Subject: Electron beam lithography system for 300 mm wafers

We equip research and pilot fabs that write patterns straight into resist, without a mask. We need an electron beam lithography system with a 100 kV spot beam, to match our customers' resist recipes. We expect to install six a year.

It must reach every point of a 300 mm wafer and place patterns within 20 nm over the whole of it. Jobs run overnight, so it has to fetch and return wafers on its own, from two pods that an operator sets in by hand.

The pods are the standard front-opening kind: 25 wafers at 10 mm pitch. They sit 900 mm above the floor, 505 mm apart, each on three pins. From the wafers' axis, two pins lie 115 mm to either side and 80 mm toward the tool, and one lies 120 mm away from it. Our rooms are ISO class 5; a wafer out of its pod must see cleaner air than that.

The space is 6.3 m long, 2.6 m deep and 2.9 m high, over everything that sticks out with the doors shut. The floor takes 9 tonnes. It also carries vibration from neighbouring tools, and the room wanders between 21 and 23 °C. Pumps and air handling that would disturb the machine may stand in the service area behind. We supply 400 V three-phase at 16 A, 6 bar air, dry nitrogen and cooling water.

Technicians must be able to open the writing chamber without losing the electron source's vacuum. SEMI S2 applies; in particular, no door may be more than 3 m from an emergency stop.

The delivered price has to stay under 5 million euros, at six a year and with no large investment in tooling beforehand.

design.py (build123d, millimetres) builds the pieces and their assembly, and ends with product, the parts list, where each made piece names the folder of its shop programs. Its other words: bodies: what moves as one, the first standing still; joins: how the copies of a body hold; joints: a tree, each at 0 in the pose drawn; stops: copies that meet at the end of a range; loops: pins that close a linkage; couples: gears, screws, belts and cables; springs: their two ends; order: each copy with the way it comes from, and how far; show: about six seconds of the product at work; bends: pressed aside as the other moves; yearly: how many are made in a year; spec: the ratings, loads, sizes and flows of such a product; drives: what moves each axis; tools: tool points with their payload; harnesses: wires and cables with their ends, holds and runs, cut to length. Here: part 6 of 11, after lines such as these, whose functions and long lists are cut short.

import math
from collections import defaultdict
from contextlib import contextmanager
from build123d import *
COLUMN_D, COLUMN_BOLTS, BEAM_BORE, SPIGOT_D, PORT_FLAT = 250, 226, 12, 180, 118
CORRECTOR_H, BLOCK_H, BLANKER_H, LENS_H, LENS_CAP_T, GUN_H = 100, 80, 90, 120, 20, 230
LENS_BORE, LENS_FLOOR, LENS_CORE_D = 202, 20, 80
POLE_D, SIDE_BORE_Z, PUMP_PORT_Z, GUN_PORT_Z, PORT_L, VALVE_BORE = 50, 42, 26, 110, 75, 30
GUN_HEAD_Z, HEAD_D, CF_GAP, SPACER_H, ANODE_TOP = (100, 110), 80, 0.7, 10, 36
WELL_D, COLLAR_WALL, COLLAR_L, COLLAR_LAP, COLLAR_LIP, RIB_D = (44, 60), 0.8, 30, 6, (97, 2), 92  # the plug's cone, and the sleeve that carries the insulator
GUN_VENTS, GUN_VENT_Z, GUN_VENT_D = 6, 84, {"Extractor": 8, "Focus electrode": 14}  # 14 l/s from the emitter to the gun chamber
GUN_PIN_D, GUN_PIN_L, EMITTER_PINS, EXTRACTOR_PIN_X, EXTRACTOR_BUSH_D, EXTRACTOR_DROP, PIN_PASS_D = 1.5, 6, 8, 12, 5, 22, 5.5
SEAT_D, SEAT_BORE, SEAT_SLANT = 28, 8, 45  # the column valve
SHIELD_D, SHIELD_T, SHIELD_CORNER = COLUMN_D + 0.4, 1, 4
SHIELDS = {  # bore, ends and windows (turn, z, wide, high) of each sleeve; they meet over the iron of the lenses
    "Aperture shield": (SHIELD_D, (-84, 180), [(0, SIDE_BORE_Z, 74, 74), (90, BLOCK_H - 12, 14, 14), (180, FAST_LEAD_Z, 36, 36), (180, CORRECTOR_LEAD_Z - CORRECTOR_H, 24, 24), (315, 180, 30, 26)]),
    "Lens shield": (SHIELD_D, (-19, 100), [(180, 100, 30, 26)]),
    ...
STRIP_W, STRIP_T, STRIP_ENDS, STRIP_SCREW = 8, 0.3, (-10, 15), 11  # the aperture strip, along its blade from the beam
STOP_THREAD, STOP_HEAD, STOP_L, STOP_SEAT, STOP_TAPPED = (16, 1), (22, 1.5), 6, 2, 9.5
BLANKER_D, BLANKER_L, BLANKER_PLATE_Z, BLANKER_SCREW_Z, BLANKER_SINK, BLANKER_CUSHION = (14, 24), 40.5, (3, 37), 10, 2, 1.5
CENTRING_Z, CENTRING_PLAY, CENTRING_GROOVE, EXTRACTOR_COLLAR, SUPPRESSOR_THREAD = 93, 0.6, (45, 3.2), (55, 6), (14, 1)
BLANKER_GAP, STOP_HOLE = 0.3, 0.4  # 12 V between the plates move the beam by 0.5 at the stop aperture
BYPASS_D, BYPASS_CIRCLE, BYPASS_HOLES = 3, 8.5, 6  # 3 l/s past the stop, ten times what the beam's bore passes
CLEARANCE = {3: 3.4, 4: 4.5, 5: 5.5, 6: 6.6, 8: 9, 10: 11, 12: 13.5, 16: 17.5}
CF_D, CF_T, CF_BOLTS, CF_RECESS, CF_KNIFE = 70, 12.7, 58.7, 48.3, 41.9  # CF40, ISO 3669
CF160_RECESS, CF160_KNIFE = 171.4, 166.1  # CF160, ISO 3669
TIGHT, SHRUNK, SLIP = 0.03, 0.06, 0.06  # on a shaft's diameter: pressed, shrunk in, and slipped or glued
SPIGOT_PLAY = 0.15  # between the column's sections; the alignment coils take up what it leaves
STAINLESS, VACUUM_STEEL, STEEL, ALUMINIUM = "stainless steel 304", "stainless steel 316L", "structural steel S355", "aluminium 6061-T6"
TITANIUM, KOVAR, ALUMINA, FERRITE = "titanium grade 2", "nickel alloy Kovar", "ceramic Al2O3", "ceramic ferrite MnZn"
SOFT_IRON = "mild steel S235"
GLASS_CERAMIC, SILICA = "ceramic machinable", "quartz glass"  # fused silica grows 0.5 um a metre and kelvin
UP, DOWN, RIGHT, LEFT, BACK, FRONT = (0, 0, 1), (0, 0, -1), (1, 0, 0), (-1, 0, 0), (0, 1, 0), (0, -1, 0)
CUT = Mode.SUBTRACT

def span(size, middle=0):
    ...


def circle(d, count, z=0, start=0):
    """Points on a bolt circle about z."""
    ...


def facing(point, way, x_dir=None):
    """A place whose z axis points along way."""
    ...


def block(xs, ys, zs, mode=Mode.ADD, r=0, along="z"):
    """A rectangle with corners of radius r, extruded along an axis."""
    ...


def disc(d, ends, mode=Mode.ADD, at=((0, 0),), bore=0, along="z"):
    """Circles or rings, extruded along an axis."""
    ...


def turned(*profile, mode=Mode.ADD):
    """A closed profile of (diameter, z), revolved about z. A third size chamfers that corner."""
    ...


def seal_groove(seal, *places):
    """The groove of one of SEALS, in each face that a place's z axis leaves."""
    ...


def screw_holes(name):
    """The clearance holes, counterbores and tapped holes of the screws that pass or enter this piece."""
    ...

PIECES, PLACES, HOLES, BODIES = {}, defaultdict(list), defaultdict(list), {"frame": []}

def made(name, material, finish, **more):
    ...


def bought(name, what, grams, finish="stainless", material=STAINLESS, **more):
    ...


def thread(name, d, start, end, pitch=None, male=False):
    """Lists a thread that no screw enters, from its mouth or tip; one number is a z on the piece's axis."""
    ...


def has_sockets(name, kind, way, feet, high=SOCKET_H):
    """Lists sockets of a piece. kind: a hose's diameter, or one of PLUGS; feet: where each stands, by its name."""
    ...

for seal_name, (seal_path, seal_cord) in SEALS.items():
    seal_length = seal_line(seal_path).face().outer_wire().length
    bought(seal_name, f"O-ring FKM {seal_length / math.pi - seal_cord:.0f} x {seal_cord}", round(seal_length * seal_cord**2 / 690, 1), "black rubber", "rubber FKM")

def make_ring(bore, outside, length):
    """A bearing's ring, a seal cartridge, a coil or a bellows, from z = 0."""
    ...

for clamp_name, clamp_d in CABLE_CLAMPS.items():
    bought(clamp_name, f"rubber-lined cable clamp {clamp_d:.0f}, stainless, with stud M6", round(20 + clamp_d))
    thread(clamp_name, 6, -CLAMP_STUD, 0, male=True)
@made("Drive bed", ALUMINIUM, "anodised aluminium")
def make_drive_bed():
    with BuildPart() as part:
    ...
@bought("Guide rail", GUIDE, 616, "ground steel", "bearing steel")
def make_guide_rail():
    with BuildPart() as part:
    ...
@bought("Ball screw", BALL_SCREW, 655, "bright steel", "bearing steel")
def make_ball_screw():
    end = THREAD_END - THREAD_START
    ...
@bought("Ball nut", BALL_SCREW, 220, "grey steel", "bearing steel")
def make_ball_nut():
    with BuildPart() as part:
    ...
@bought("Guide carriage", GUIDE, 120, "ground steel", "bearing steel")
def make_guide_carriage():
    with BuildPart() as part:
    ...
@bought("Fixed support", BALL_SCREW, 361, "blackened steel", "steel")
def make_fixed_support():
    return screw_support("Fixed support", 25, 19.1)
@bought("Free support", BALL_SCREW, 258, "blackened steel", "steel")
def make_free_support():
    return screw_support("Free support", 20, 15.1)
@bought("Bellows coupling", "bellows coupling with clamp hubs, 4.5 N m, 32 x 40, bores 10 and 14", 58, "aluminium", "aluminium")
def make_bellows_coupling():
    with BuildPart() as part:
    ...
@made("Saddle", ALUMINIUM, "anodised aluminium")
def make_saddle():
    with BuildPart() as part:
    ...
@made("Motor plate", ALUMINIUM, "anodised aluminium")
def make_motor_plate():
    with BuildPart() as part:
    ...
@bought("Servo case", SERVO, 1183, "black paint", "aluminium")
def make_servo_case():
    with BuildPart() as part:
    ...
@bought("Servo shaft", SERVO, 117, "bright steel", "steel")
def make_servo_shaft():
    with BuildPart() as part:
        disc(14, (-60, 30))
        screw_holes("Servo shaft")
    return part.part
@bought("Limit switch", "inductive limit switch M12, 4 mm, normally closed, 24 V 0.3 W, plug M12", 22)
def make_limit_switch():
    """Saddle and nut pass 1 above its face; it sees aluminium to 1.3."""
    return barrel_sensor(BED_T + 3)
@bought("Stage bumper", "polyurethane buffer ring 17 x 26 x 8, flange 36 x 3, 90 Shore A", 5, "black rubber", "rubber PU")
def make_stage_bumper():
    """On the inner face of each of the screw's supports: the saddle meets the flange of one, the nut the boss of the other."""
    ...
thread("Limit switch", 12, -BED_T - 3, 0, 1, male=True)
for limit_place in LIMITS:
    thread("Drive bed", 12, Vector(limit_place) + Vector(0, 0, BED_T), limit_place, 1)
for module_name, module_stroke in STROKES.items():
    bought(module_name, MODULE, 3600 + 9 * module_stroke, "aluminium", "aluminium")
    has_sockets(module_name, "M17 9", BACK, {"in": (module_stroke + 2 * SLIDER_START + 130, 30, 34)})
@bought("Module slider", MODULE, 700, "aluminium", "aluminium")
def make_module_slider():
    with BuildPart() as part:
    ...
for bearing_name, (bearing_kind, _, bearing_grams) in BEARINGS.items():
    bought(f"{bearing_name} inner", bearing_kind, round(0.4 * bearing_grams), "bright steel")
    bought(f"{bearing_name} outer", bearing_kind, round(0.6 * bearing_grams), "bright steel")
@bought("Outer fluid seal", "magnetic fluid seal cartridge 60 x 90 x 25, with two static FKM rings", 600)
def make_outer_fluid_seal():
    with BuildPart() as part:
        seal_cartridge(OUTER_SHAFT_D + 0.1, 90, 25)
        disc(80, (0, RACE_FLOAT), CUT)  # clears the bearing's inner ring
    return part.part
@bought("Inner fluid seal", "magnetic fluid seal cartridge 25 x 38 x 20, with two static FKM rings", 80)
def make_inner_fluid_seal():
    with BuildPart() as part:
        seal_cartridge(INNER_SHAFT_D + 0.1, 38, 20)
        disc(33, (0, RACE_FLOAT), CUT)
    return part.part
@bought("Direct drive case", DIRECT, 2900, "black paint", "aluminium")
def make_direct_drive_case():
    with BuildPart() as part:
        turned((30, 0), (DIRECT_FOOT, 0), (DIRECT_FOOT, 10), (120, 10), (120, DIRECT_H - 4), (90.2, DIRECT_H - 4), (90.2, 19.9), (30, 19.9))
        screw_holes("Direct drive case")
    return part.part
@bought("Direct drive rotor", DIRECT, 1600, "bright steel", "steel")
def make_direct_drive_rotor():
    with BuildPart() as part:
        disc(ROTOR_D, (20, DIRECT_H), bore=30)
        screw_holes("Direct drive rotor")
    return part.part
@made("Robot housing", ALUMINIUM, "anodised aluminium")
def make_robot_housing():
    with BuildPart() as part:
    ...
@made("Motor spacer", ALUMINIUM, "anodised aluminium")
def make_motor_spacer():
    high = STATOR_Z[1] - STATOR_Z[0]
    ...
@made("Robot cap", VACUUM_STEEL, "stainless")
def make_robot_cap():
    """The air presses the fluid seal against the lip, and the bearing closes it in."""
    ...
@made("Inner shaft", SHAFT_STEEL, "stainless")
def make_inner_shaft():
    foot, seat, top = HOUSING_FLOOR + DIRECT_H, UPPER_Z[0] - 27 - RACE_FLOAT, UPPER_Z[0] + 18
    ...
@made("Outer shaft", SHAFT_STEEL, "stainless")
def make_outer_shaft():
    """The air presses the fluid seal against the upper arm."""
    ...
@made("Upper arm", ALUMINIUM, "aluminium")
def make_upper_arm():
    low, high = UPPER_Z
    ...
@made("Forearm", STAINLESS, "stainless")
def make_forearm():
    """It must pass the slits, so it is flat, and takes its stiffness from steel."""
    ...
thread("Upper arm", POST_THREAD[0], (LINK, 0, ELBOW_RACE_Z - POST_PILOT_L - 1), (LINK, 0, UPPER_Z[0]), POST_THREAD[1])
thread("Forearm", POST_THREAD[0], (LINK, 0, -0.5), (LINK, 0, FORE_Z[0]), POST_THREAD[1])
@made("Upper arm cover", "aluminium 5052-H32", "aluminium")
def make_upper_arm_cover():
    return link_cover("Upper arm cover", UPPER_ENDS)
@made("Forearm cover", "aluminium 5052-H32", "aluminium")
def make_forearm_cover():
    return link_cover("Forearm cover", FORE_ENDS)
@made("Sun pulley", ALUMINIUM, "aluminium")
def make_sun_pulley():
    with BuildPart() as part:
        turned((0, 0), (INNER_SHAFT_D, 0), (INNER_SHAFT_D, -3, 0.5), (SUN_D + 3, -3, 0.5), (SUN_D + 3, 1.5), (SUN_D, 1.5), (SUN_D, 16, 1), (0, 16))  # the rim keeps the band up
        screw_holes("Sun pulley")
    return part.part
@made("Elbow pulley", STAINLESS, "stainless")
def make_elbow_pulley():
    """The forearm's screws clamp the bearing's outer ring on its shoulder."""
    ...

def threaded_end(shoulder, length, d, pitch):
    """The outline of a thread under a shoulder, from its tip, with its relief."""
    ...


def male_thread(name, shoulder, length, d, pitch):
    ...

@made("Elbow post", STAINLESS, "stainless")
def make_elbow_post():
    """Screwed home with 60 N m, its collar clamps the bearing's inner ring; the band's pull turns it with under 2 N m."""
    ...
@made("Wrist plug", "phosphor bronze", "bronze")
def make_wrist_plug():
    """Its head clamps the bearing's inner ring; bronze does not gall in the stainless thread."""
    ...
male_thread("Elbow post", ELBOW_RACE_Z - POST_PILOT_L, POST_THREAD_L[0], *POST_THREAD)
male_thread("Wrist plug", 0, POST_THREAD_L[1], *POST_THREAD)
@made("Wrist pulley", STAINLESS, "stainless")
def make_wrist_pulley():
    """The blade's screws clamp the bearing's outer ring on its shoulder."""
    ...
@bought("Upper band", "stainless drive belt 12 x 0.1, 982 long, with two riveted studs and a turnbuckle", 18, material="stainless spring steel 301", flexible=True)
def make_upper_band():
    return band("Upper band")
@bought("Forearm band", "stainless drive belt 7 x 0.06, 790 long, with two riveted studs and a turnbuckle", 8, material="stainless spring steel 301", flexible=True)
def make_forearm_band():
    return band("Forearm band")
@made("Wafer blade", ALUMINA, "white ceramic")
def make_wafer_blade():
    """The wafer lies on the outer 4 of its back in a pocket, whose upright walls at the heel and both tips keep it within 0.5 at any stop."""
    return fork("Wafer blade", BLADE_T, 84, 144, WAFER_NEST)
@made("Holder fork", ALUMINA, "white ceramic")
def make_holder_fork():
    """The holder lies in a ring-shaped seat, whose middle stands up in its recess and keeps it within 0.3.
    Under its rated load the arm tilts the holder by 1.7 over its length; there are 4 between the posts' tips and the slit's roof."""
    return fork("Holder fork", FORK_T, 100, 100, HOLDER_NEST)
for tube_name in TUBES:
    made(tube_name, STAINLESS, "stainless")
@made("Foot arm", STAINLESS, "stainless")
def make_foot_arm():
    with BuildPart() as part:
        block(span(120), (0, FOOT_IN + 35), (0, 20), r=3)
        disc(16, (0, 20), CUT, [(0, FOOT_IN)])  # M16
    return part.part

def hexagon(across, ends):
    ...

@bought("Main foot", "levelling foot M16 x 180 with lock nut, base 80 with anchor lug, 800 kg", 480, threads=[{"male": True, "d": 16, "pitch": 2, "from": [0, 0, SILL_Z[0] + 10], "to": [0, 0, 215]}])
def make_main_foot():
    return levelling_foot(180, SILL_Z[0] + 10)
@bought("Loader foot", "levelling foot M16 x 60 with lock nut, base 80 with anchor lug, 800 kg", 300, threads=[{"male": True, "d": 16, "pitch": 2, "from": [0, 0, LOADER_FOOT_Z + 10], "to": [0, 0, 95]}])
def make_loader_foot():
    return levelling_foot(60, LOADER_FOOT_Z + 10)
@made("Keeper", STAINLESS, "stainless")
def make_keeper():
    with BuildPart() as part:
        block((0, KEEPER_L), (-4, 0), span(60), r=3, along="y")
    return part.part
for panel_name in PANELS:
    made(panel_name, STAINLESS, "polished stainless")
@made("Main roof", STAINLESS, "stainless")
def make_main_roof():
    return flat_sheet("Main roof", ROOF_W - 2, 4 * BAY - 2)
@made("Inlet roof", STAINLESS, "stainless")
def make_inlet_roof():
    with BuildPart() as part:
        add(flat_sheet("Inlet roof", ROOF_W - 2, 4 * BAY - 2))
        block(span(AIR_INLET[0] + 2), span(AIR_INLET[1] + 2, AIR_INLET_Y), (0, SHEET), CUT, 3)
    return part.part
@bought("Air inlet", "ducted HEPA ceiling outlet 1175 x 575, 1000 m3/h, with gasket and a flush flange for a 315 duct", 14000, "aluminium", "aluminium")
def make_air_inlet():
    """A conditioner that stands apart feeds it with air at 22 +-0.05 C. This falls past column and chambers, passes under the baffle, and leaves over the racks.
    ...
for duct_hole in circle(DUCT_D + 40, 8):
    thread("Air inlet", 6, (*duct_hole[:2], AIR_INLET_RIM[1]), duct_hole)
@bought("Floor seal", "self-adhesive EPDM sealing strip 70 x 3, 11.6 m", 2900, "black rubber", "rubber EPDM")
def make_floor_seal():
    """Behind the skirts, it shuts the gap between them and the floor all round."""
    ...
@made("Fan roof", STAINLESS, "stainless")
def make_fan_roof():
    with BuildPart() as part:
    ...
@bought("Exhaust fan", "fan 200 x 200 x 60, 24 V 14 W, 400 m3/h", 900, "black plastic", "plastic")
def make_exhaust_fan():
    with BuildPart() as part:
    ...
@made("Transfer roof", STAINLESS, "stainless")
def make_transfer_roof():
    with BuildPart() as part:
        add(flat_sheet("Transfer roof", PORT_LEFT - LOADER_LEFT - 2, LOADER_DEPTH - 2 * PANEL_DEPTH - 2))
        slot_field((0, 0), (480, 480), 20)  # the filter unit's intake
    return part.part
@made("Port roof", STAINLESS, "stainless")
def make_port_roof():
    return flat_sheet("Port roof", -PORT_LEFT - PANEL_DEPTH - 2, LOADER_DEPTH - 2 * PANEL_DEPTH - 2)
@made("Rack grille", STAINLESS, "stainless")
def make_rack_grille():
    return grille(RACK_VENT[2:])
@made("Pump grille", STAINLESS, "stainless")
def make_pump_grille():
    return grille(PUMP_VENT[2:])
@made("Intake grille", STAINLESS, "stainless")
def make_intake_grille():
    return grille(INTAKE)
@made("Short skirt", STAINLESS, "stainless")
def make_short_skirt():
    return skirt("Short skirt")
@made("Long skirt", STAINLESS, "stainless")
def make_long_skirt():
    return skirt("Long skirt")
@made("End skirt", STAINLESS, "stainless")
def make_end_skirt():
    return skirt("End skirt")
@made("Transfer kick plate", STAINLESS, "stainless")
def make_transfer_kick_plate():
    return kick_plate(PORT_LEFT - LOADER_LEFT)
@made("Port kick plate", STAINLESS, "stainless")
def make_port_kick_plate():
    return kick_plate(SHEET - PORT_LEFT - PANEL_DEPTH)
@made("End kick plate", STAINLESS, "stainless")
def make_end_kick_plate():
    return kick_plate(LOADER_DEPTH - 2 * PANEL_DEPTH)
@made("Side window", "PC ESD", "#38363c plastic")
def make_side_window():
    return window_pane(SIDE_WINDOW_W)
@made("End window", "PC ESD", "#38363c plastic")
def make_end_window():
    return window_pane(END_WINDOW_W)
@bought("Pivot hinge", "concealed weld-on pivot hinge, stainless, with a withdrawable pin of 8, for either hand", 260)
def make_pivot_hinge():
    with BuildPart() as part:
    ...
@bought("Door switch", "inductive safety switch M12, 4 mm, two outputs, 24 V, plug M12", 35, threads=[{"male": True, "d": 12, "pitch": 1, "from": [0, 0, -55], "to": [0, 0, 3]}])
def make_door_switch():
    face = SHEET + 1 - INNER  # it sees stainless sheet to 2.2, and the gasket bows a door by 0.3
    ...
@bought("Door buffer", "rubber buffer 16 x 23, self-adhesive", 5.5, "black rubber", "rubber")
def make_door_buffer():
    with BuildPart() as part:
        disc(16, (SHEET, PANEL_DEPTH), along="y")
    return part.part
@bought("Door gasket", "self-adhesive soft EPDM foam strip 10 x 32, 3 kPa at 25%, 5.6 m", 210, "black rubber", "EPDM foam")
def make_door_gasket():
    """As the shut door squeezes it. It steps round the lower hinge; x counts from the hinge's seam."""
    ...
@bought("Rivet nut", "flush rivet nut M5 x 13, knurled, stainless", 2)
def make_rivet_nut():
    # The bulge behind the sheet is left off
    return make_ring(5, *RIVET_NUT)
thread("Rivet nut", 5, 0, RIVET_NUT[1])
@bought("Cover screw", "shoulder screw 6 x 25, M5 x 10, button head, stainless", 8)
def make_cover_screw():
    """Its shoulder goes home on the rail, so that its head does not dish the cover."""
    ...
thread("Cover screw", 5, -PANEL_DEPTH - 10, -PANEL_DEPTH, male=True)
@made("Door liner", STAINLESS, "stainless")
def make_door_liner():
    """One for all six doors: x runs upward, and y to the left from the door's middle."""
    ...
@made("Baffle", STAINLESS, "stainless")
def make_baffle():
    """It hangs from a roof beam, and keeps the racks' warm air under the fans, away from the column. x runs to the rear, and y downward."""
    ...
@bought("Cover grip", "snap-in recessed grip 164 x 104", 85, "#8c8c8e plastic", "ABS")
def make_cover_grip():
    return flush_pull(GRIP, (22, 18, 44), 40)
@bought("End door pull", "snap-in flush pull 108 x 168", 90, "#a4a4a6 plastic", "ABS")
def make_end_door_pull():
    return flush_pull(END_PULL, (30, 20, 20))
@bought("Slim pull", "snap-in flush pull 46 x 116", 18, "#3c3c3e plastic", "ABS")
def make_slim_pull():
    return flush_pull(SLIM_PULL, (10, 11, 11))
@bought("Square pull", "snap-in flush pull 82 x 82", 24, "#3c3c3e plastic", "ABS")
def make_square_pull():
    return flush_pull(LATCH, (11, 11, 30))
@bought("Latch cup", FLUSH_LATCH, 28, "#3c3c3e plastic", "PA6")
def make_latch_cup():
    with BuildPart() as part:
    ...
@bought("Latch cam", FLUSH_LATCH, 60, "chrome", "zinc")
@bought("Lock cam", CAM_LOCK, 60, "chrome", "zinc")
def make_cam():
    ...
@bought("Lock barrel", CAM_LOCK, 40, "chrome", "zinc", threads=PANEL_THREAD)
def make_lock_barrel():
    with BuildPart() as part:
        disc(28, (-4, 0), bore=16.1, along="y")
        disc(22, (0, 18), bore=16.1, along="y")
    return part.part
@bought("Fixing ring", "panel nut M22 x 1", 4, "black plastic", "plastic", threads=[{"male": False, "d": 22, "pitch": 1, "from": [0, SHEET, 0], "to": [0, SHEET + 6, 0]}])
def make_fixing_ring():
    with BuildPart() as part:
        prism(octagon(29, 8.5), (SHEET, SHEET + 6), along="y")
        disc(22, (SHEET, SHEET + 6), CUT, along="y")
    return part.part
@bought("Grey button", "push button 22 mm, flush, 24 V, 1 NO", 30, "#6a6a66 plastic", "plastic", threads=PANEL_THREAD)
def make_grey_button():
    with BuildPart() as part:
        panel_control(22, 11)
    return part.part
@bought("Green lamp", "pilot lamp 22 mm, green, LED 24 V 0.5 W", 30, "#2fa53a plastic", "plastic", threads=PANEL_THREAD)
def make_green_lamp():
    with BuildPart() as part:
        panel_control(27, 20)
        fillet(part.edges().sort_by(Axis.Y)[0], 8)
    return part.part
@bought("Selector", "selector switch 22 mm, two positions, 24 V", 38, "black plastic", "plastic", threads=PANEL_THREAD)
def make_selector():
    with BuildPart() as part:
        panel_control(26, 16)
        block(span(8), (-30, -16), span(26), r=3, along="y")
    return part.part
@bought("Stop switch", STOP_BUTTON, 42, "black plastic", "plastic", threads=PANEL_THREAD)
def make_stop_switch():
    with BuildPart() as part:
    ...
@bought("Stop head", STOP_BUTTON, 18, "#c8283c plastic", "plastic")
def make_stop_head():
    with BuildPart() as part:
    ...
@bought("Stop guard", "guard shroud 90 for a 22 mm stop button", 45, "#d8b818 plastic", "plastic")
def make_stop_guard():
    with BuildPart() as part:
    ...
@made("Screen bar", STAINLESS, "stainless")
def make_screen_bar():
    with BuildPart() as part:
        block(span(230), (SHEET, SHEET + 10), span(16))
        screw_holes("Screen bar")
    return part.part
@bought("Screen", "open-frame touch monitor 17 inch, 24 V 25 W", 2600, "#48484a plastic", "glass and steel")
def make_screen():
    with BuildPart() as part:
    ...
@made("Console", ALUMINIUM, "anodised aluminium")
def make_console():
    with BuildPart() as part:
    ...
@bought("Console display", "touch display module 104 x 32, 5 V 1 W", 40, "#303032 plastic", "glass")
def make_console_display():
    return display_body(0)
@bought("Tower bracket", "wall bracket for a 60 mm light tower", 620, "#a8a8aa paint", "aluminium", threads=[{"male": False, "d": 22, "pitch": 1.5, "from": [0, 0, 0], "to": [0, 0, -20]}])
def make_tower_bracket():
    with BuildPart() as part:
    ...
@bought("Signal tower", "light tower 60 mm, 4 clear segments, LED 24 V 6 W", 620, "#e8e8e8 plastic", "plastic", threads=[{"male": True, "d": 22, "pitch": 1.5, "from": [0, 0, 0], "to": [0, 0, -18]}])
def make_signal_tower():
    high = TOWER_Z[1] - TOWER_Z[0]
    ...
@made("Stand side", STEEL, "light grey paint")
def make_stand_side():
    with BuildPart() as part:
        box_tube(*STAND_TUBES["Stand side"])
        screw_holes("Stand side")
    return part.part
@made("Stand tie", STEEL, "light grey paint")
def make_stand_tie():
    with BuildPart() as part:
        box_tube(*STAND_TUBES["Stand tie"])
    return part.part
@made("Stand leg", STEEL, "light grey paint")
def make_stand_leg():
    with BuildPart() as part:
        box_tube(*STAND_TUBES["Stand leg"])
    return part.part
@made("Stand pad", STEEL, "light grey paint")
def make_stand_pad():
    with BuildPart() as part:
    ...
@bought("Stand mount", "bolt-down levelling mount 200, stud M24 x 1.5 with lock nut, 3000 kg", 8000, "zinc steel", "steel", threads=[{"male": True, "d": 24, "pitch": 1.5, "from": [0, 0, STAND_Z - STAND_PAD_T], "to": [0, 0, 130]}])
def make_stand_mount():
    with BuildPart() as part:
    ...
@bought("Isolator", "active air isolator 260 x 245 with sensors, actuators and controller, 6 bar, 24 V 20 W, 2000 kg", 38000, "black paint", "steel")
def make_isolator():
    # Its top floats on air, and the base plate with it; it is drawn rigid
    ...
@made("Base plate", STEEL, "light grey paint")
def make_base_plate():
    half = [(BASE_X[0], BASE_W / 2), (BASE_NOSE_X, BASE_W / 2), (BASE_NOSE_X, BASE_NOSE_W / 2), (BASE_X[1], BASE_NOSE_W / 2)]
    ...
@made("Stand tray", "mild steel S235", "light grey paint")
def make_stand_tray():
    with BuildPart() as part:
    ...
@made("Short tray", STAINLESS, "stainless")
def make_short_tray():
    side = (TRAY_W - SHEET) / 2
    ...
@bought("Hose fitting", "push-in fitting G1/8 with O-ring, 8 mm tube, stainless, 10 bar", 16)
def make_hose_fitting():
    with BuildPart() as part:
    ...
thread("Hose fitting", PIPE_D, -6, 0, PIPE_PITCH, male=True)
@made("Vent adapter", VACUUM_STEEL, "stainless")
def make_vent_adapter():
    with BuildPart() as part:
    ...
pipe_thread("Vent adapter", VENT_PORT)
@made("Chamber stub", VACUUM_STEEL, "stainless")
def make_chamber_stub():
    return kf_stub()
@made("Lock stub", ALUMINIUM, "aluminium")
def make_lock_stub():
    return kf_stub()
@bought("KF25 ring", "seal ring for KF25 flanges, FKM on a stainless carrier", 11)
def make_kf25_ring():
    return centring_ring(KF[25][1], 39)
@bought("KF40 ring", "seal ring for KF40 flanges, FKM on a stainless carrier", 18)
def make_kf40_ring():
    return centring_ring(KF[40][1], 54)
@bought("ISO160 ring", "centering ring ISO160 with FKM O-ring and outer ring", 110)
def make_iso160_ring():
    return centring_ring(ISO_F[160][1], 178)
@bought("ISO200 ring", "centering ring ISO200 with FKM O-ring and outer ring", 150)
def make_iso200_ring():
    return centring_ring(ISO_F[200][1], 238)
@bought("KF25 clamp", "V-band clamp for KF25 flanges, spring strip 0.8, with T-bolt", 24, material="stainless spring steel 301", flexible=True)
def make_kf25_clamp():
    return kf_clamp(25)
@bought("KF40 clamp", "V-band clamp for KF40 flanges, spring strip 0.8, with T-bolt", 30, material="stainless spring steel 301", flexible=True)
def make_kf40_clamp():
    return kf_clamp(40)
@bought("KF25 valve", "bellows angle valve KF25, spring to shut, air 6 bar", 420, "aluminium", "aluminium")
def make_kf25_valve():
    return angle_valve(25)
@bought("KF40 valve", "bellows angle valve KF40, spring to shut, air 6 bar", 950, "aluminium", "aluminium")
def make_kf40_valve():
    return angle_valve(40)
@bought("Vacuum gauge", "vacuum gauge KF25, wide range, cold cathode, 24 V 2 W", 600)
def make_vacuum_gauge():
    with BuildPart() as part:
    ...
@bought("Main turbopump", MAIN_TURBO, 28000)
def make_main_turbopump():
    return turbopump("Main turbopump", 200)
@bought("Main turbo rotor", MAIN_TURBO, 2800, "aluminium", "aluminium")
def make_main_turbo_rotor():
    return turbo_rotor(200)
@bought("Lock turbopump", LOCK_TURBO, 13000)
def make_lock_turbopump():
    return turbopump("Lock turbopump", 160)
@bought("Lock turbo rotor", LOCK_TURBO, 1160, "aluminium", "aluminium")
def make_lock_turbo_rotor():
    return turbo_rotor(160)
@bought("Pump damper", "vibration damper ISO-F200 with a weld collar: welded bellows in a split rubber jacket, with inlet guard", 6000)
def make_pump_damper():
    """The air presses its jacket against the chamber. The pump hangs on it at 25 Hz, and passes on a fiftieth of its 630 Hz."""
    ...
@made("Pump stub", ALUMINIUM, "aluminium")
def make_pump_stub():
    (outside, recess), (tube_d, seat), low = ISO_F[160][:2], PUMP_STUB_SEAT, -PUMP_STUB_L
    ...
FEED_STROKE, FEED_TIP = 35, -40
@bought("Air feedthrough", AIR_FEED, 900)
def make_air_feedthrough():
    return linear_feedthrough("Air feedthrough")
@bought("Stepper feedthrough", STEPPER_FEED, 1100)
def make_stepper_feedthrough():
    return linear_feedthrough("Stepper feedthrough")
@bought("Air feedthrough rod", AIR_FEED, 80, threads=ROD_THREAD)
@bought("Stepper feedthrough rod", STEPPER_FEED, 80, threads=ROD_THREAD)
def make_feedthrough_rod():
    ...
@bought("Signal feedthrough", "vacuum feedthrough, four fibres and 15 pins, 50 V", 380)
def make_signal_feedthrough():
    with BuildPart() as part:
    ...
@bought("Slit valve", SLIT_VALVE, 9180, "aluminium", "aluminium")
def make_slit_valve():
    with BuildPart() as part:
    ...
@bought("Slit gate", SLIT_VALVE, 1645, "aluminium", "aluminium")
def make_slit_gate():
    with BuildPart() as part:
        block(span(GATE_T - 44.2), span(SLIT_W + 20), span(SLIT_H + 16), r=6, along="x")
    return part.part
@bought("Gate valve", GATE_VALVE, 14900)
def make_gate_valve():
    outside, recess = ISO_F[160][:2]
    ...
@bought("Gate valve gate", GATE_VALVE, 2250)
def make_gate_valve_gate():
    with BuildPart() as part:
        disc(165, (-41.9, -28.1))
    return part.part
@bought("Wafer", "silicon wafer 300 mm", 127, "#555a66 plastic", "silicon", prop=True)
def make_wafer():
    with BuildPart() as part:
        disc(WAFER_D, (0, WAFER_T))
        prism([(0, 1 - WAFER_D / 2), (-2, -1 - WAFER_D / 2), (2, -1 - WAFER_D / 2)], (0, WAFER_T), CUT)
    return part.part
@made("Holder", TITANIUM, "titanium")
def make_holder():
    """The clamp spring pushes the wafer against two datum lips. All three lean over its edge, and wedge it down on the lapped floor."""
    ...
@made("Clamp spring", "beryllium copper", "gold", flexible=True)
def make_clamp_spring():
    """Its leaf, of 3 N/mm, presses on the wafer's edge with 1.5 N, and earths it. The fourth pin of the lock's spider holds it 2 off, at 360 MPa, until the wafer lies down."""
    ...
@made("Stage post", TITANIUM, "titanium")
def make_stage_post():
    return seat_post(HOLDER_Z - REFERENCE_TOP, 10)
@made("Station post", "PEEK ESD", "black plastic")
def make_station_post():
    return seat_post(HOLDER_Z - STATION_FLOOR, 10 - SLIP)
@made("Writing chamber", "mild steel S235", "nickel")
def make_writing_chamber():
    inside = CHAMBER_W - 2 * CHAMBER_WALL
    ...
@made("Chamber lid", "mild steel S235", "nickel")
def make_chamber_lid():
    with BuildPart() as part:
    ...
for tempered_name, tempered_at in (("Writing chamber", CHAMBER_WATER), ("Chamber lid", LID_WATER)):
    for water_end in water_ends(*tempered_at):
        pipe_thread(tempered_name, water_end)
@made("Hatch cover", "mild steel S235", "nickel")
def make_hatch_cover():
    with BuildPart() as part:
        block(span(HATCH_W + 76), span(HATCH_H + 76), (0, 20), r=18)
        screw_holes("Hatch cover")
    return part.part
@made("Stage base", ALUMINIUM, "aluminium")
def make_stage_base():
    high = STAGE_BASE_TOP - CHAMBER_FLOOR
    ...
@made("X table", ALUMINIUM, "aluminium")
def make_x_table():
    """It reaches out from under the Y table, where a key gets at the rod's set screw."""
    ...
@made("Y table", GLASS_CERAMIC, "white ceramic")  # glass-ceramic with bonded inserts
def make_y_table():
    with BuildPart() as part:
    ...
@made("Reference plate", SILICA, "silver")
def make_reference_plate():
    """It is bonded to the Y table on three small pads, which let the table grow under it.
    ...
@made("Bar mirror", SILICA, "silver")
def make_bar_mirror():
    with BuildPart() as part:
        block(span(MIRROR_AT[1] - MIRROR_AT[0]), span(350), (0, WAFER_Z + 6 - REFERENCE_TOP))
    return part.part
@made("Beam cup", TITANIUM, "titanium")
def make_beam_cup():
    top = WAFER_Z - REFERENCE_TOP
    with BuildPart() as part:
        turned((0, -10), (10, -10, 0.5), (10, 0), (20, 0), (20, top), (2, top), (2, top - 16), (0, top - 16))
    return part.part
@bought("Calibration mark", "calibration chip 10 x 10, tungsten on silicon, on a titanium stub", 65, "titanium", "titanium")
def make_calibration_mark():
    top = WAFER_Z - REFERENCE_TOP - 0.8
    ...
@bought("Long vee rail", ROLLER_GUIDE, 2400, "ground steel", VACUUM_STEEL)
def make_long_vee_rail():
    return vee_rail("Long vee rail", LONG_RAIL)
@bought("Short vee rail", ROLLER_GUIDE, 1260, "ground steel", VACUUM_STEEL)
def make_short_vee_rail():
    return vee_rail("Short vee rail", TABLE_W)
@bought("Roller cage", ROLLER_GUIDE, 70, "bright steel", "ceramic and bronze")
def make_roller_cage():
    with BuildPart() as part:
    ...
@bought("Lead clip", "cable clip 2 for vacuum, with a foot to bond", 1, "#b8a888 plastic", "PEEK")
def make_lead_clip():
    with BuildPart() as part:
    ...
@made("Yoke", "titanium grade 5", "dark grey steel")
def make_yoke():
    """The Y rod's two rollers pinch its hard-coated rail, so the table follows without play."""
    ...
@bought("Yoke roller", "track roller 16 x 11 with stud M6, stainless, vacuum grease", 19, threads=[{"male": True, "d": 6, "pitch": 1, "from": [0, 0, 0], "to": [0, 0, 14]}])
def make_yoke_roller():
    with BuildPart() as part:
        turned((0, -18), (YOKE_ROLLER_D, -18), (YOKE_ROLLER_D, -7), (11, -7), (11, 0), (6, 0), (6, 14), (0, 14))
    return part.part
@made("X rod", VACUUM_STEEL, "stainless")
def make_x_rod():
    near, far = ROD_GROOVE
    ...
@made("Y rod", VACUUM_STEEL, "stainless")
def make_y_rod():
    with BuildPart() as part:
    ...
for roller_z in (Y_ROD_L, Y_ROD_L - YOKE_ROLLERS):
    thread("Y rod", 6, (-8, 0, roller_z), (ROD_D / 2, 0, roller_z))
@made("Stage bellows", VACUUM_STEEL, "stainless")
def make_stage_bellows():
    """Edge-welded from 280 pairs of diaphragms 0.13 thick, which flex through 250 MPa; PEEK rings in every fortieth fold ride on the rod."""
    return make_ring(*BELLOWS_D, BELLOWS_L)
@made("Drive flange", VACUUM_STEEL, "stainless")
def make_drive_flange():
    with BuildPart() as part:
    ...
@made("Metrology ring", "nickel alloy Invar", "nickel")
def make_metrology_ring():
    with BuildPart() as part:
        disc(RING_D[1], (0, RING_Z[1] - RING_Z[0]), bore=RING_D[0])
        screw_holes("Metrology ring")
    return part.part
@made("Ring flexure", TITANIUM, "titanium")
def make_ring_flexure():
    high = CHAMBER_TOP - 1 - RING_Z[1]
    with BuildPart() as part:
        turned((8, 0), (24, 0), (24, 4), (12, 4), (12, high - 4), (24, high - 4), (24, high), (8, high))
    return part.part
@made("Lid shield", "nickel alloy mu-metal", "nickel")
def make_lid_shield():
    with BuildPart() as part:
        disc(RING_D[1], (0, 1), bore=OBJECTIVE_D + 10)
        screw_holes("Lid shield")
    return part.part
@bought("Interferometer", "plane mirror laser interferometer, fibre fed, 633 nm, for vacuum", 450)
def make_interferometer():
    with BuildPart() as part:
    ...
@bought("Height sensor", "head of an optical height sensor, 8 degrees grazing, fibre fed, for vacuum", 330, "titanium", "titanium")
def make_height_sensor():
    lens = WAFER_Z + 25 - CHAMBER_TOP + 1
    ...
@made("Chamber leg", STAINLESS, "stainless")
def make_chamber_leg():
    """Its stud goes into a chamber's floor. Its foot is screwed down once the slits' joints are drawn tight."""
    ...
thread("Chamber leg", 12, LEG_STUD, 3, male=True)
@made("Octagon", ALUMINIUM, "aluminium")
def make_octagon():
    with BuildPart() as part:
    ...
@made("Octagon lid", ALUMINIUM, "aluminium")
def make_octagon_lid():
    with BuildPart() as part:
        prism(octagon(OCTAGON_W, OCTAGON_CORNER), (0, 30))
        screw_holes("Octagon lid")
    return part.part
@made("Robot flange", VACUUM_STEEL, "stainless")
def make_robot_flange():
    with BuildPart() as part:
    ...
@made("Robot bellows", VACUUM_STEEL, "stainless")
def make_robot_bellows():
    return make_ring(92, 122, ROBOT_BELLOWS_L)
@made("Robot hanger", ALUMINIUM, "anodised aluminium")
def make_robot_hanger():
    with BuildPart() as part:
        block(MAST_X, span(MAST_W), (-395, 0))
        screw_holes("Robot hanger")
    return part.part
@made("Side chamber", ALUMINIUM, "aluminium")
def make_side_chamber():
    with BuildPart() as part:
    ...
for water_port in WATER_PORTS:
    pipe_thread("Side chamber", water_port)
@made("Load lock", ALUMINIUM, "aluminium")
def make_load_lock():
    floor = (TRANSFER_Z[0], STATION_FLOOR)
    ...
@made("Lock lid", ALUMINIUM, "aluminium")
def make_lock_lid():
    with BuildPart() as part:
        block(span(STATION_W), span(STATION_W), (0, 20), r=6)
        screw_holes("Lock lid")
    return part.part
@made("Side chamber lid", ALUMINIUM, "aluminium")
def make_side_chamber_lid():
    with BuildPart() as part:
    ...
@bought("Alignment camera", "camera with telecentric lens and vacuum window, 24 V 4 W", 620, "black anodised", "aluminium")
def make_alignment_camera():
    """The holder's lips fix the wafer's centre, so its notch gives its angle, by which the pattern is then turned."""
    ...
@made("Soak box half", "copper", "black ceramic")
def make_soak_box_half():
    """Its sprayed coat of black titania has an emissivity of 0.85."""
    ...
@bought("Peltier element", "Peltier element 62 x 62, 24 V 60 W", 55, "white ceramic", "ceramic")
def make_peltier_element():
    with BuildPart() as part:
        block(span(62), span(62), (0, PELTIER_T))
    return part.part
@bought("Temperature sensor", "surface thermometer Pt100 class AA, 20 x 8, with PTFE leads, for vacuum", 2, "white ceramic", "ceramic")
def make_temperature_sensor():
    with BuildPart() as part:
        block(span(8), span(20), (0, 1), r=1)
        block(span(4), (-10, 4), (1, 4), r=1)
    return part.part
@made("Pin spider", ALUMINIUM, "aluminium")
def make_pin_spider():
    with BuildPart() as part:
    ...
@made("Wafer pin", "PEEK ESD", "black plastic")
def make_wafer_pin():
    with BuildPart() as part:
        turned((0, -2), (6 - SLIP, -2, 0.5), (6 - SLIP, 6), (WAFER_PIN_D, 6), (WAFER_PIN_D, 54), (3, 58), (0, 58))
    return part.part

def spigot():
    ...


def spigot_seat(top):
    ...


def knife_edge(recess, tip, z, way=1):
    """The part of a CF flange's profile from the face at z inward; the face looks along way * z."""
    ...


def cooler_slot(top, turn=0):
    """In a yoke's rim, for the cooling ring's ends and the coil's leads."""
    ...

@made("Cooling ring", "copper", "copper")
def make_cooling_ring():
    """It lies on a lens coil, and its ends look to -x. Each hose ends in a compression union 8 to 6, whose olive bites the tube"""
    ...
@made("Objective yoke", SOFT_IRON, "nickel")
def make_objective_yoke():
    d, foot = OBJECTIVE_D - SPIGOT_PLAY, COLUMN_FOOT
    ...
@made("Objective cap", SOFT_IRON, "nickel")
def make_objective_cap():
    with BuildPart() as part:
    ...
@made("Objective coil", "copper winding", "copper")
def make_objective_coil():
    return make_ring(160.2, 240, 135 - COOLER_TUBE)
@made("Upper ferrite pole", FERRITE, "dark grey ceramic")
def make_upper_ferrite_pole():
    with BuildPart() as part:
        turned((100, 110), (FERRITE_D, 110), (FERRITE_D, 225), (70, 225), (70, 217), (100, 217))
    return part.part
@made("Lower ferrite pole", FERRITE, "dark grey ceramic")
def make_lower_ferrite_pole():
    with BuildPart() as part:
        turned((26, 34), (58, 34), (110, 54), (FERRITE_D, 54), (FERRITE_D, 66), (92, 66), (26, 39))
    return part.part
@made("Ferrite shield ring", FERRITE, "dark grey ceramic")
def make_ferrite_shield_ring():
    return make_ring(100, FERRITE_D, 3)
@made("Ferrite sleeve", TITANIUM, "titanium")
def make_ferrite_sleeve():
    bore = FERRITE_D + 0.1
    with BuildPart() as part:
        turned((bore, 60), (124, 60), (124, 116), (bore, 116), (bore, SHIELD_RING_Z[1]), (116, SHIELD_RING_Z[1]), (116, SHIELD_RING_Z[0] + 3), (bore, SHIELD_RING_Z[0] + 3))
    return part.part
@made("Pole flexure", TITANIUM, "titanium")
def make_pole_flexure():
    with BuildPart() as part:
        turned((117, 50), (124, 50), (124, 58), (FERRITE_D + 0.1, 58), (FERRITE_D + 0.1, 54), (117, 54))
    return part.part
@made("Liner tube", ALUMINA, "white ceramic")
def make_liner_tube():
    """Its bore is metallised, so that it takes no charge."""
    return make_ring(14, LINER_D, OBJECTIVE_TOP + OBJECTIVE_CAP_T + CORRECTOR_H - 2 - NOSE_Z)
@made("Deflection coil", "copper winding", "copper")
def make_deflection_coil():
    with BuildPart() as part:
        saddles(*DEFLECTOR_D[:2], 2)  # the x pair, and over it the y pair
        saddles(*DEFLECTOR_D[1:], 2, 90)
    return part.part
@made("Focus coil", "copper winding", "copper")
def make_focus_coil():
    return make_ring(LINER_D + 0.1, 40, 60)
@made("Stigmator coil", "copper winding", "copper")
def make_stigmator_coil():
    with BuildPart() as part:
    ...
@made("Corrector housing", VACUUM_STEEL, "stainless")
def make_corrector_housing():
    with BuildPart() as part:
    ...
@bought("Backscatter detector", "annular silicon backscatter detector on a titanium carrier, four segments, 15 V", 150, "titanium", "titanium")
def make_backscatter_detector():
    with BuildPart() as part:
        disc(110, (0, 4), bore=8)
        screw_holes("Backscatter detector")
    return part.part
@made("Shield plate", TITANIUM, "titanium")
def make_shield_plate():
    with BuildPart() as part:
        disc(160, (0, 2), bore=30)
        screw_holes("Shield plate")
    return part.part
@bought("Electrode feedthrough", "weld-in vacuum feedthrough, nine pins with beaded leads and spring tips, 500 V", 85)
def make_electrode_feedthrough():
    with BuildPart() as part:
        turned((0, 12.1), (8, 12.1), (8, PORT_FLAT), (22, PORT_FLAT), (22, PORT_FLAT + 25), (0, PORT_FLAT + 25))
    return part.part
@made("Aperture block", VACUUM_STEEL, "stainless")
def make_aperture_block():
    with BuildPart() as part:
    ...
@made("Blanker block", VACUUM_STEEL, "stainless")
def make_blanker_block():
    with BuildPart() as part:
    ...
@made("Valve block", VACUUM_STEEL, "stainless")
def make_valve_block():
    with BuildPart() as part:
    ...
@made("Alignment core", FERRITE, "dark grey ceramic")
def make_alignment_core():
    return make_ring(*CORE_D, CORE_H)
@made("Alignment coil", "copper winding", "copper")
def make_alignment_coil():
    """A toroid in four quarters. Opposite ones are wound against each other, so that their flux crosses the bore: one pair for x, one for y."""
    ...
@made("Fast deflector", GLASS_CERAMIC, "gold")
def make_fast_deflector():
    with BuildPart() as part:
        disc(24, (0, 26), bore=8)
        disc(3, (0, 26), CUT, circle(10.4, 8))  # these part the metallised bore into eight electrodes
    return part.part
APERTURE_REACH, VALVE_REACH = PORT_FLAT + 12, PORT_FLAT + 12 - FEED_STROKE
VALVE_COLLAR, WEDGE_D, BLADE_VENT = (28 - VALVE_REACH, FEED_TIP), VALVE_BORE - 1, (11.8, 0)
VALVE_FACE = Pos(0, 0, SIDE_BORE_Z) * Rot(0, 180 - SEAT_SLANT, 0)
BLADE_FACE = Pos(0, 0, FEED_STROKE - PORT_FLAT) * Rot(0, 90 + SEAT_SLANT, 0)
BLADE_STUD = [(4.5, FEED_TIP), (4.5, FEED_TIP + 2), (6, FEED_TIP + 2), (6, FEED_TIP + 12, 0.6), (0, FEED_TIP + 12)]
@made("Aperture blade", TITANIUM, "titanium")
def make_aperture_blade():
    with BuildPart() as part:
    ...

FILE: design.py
PIECES["Aperture strip"] = {"bought": "aperture strip 25 x 8, tantalum, three holes", "material": "tantalum", "finish": "stainless"}


def make_aperture_strip():
    faces = (1.5 - STRIP_T, 1.5)
    with BuildPart() as part:
        block(faces, span(STRIP_W), [end - PORT_FLAT for end in STRIP_ENDS], r=3.2, along="x")
        disc(0.3, faces, CUT, [(0, z - PORT_FLAT) for z in (-5, 0, 5)], along="x")
        screw_holes("Aperture strip")
    return part.part


@made("Valve blade", "phosphor bronze", "bronze")
def make_valve_blade():
    """A wedge: its O-ring travels clear of the seat, meets it in the last 0.7 of the stroke, and is squeezed by 25% as the faces close.
    The collar takes the side load. It comes out with its drive, and is changed with its ring; its shoulder is faced until the wedge looks up when tight."""
    with BuildPart() as part:
        turned((0, -VALVE_REACH), (WEDGE_D, -VALVE_REACH), (WEDGE_D, VALVE_COLLAR[0]), (VALVE_BORE - SLIP, VALVE_COLLAR[0] + 1), (VALVE_BORE - SLIP, FEED_TIP), *BLADE_STUD)
        split(bisect_by=Plane(BLADE_FACE), keep=Keep.BOTTOM)
        disc(3, (-VALVE_REACH, FEED_TIP), CUT, [BLADE_VENT])
        seal_groove("Small seal", BLADE_FACE)
    return part.part


for blade_name in ("Aperture blade", "Valve blade"):
    thread(blade_name, 6, FEED_TIP + 12, FEED_TIP + 2, male=True)


@made("Valve seat", VACUUM_STEEL, "stainless")
def make_valve_seat():
    low, rim, top = SIDE_BORE_Z - 12, BLOCK_H - 6, BLOCK_H - 2.5
    with BuildPart() as part:
        turned((SEAT_BORE, low), (SEAT_D - SLIP, low, 0.5), (SEAT_D - SLIP, rim), (SEAT_D + 3.8, rim), (SEAT_D + 3.8, top), (SEAT_BORE, top))
        split(bisect_by=Plane(VALVE_FACE), keep=Keep.BOTTOM)
    return part.part


@made("Blanker insulator", GLASS_CERAMIC, "white ceramic")
def make_blanker_insulator():
    with BuildPart() as part:
        disc(BLANKER_D[1], (0, BLANKER_L), bore=BLANKER_D[0])
        disc(9, (-BLANKER_D[1] / 2, 0), CUT, [(0, BLANKER_L / 2)], along="x")  # for the plates' leads
        screw_holes("Blanker insulator")
    return part.part


@made("Blanker plate", TITANIUM, "titanium")
def make_blanker_plate():
    """Its screw draws its round back into the insulator's bore."""
    with BuildPart() as part:
        disc(BLANKER_D[0], BLANKER_PLATE_Z)
        block((-8, BLANKER_GAP / 2), span(16), BLANKER_PLATE_Z, CUT)
        screw_holes("Blanker plate")
    return part.part


@made("Stop aperture", "molybdenum", "grey steel")
def make_stop_aperture():
    """The turbopump draws the upper column down through the ring of holes, which the blanked beam never reaches; they also take the pin spanner. Its thread points at the gun."""
    (head, thick), floor = STOP_HEAD, 2 - STOP_L
    with BuildPart() as part:
        turned((STOP_HOLE, -STOP_L), *threaded_end(0, STOP_L, *STOP_THREAD), (head, 0), (head, thick), (BYPASS_D, thick), (BYPASS_D, floor), (STOP_HOLE, floor))
        disc(BYPASS_D, (-STOP_L, thick), CUT, circle(BYPASS_CIRCLE, BYPASS_HOLES))
    return part.part


male_thread("Stop aperture", 0, STOP_L, *STOP_THREAD)
thread("Blanker block", STOP_THREAD[0], STOP_SEAT, STOP_TAPPED, STOP_THREAD[1])


@made("Lens yoke", SOFT_IRON, "nickel")
def make_lens_yoke():
    top = LENS_H - LENS_CAP_T
    with BuildPart() as part:
        turned((POLE_D, 0), (COLUMN_D, 0), (COLUMN_D, top), (LENS_BORE, top, 0.5), (LENS_BORE, LENS_FLOOR), (POLE_D, LENS_FLOOR, 1))
        spigot()
        cooler_slot(top)
        screw_holes("Lens yoke")
    return part.part


@made("Lens cap", SOFT_IRON, "nickel")
def make_lens_cap():
    with BuildPart() as part:
        turned((POLE_D, -2), (LENS_BORE - SPIGOT_PLAY, -2), (LENS_BORE - SPIGOT_PLAY, 0), (COLUMN_D, 0), (COLUMN_D, LENS_CAP_T), (POLE_D, LENS_CAP_T))
        spigot_seat(LENS_CAP_T)
        screw_holes("Lens cap")
    return part.part


@made("Lens coil", "copper winding", "copper")
def make_lens_coil():
    return make_ring(LENS_CORE_D + 1.5, 190, 72)  # its bore clears the pole, however the winding scatters


@made("Lower pole", SOFT_IRON, "nickel")
def make_lower_pole():
    """It is the coil's core, and stands in the yoke's floor on its shoulder."""
    core = [(POLE_D - SLIP, 0, 1), (POLE_D - SLIP, LENS_FLOOR), (LENS_CORE_D, LENS_FLOOR), (LENS_CORE_D, 70, 2)]
    with BuildPart() as part:
        turned((BEAM_BORE, 0), *core, (36 - SLIP, 70), (36 - SLIP, 76), (20, 80), (BEAM_BORE, 80))
    return part.part


@made("Pole spacer", VACUUM_STEEL, "stainless")
def make_pole_spacer():
    """Brazed to both poles, it is the vacuum's wall at the gap."""
    return make_ring(36, POLE_D - 1, 28)


@made("Upper pole", SOFT_IRON, "nickel")
def make_upper_pole():
    with BuildPart() as part:
        turned((BEAM_BORE, 88), (20, 88), (36 - SLIP, 92), (36 - SLIP, 98), (POLE_D - SLIP, 98), (POLE_D - SLIP, LENS_H), (BEAM_BORE, LENS_H))
        seal_groove("Column seal", Pos(0, 0, LENS_H))
    return part.part


def make_shield(name):
    bore, ends, windows = SHIELDS[name]
    with BuildPart() as part:
        disc(bore + 2 * SHIELD_T, ends, bore=bore)
        for turn, z, wide, high in windows:
            with BuildPart(mode=Mode.PRIVATE) as window:
                block((0, bore), span(wide), span(high, z), r=SHIELD_CORNER, along="x")
            add(Rot(0, 0, turn) * window.part, mode=CUT)
    return part.part


for shield_name in SHIELDS:
    made(shield_name, "nickel alloy mu-metal", "nickel")


@made("Gun chamber", VACUUM_STEEL, "stainless")
def make_gun_chamber():
    """All its joints to the air are welded or sealed with copper: CF40 at the foot, CF160 at the top."""
    foot = [(BEAM_BORE, 1.2), *knife_edge(CF_RECESS, CF_KNIFE, 0, -1)[::-1], (COLUMN_D, 0), (COLUMN_D, 20), (162, 20)]
    top = [(162, GUN_H - 22), (203, GUN_H - 22), (203, GUN_H), *knife_edge(CF160_RECESS, CF160_KNIFE, GUN_H), (150, GUN_H - 1.2)]
    with BuildPart() as part:
        turned(*foot, *top, (150, 20), (30, 20), (30, 10), (BEAM_BORE, 10))
        spigot()
        disc(38, span(170), CUT, [(0, GUN_PORT_Z)], along="x")
        disc(38, (-85, 0), CUT, [(GUN_PORT_Z, 0)], along="y")
        screw_holes("Gun chamber")
    return part.part


@bought("Bakeout valve", "all-metal angle valve DN 35 with a weld end and a CF40 outlet, shut by a spanner, bakeable to 300 C", 1700, material=VACUUM_STEEL)
def make_bakeout_valve():
    """A pump cart draws the gun down through it at 12 l/s while the gun is baked, until the ion pumps start. It is drawn shut."""
    reach = 63
    with BuildPart() as part:
        turned((35, 0), (38, 0), (38, PORT_L - 26), (60, PORT_L - 26), (60, PORT_L + 55, 2), (0, PORT_L + 55), (0, PORT_L - 20), (35, PORT_L - 20))
        hexagon(17, (PORT_L + 55, PORT_L + 75))
        with BuildPart(mode=Mode.PRIVATE) as outlet:
            turned((35, 20 - reach), (38, 20 - reach), (38, -CF_T), (CF_D, -CF_T), (CF_D, 0), *knife_edge(CF_RECESS, CF_KNIFE, 0), (35, -1.2))
            disc(CLEARANCE[6], (-CF_T, 0), CUT, circle(CF_BOLTS, 6, start=30))
        add(facing((reach, 0, PORT_L), RIGHT) * outlet.part)
    return part.part


@made("Gun flange", VACUUM_STEEL, "stainless")
def make_gun_flange():
    with BuildPart() as part:  # CF160
        bore, seat = RIB_D + 2, 21 - COLLAR_LIP[1]
        turned((bore, seat), (COLLAR_LIP[0], seat), (COLLAR_LIP[0], 22), (203, 22), (203, 0), *knife_edge(CF160_RECESS, CF160_KNIFE, 0, -1), (bore, 1.2))
        screw_holes("Gun flange")
    return part.part


@bought("CF160 gasket", "copper gasket CF160", 83, "copper", "copper")
def make_cf160_gasket():
    return make_ring(152.6, 171.25, 2)


@bought("CF40 gasket", "copper gasket CF40", 13, "copper", "copper")
def make_cf40_gasket():
    return make_ring(37, CF_RECESS - 0.15, 2)


@made("Pump port", VACUUM_STEEL, "stainless")
def make_pump_port():
    with BuildPart() as part:  # CF40
        turned((35, -PORT_L), (38, -PORT_L), (38, -CF_T), (CF_D, -CF_T), (CF_D, 0), *knife_edge(CF_RECESS, CF_KNIFE, 0), (35, -1.2))
        screw_holes("Pump port")
    return part.part


@bought("Ion pump", "ion pump CF40, 20 l/s, shielded magnets, 5000 V 20 W", 10500)
def make_ion_pump():
    with BuildPart() as part:
        turned((35, 65), (38, 65), (38, CF_T), (CF_D, CF_T), (CF_D, 0), *knife_edge(CF_RECESS, CF_KNIFE, 0, -1), (35, 1.2))
        block(span(150), span(70), (65, 215), r=6)
        block(span(130), span(124), (90, 205), r=4)  # magnets
        disc(24, (75, 115), at=[(0, 150)], along="x")  # high-voltage socket
        screw_holes("Ion pump")
    return part.part


has_sockets("Ion pump", "BNC", RIGHT, {"in": (115, 0, 150)}, 0)  # its high-voltage kind, SHV


INSULATOR_TOP, EXTRACTOR_Z = GUN_H + CF_GAP + 21, GUN_HEAD_Z[0] - EXTRACTOR_DROP - 2
FOCUS_Z, GUN_PINS = EXTRACTOR_Z - SPACER_H, circle(2 * EXTRACTOR_PIN_X, 2)  # the first pin feeds the extractor, the second the focus electrode


@made("Insulator collar", KOVAR, "bright steel")
def make_insulator_collar():
    """A thin sleeve, brazed with gold-copper round the ceramic at its foot. Its lip is welded into the flange afterwards, and its free length takes up their different growth."""
    bore, lip = HEAD_D + SLIP, COLLAR_L - COLLAR_LIP[1]
    with BuildPart() as part:
        turned((bore, 0), (bore + 2 * COLLAR_WALL, 0), (bore + 2 * COLLAR_WALL, lip), (COLLAR_LIP[0] - 0.1, lip), (COLLAR_LIP[0] - 0.1, COLLAR_L), (bore, COLLAR_L))
    return part.part


@made("Gun insulator", ALUMINA, "white ceramic")
def make_gun_insulator():
    """Its bore is ground to the cone of the plug."""
    low, land = GUN_HEAD_Z[1], INSULATOR_TOP - COLLAR_L + COLLAR_LAP
    ribs = [(d, low + 12 + 20 * k + z) for k in range(5) for d, z in ((HEAD_D, 0), (RIB_D, 4), (RIB_D, 8), (HEAD_D, 12))]
    with BuildPart() as part:
        turned((WELL_D[0], low), (HEAD_D, low), *ribs, (HEAD_D, land), (HEAD_D - 3, land + 1.5), (HEAD_D - 3, INSULATOR_TOP), (WELL_D[1], INSULATOR_TOP))
    return part.part


@made("Gun head", KOVAR, "bright steel")
def make_gun_head():
    with BuildPart() as part:
        disc(HEAD_D, GUN_HEAD_Z, bore=14.1)
        disc(EXTRACTOR_BUSH_D + 0.1, GUN_HEAD_Z, CUT, GUN_PINS)
    return part.part


@bought("Emitter", "Schottky emitter, zirconium oxide on tungsten, on a ceramic base with a weld sleeve, 2.4 A 5 W", 9, "white ceramic", KOVAR)  # its sleeve's metal
def make_emitter():
    low, high = GUN_HEAD_Z
    with BuildPart() as part:
        turned((0, low - 21), (0.4, low - 19), (0.4, low - 15), (5, low - 8), (14, low - 8), (14, low - 2), (18, low - 2), (18, low), (14, low), (14, high), (0, high))
        disc(GUN_PIN_D, (high, high + GUN_PIN_L), at=circle(EMITTER_PINS, 3))  # two for the heater, one for the suppressor's seat
    return part.part


@bought("Extractor pin", "weld-in vacuum feedthrough 5, one pin with a spring contact, 10000 V", 2, "white ceramic", KOVAR)  # pin and sleeve, with ceramic between them
def make_extractor_pin():
    """It leads from the gun plug through the head to the floor of one electrode, and stands clear of the other."""
    low, high = GUN_HEAD_Z
    with BuildPart() as part:
        disc(GUN_PIN_D, (FOCUS_Z, high + GUN_PIN_L))
        disc(EXTRACTOR_BUSH_D, GUN_HEAD_Z)
        disc(EXTRACTOR_BUSH_D - 1, (low - 8, low))  # the insulator's skirt
    return part.part


@made("Suppressor", "molybdenum", "grey steel")
def make_suppressor():
    """It screws onto the emitter's base, up to its shoulder."""
    low, (d, pitch) = GUN_HEAD_Z[0], SUPPRESSOR_THREAD
    with BuildPart() as part:
        turned((1, low - 20), (14, low - 20), (18, low - 18), (18, low - 2), (d, low - 2), (d, low - 10), (d - pitch, low - 10), (d - pitch, low - 18), (1, low - 18))
    return part.part


thread("Emitter", SUPPRESSOR_THREAD[0], GUN_HEAD_Z[0] - 8, GUN_HEAD_Z[0] - 2, SUPPRESSOR_THREAD[1], male=True)
thread("Suppressor", SUPPRESSOR_THREAD[0], GUN_HEAD_Z[0] - 2, GUN_HEAD_Z[0] - 10, SUPPRESSOR_THREAD[1])


@made("Electrode spacer", ALUMINA, "white ceramic")
def make_electrode_spacer():
    """In the upper one, the groove takes the tips of the centring screws."""
    with BuildPart() as part:
        disc(46, (0, SPACER_H), bore=30)
        disc(46, span(CENTRING_GROOVE[1], CENTRING_Z - GUN_HEAD_Z[0] + SPACER_H), CUT, bore=CENTRING_GROOVE[0])
    return part.part


PIECES["Centring screw"] = {"bought": "ISO4026 M3x5", "material": STAINLESS, "finish": "stainless"}


def make_centring_screw():
    with BuildPart() as part:
        turned((0, -5), (3, -5, 0.35), (3, 0), (0, 0))
        with BuildSketch():
            RegularPolygon(0.75, 6, major_radius=False)
        extrude(amount=-2, mode=CUT)
    return part.part


def gun_vents(name):
    """Radial pumping holes."""
    add([Solid.make_cylinder(GUN_VENT_D[name] / 2, 60, Plane((0, 0, GUN_VENT_Z), z_dir=way)) for way in circle(2, GUN_VENTS, start=30)], mode=CUT)
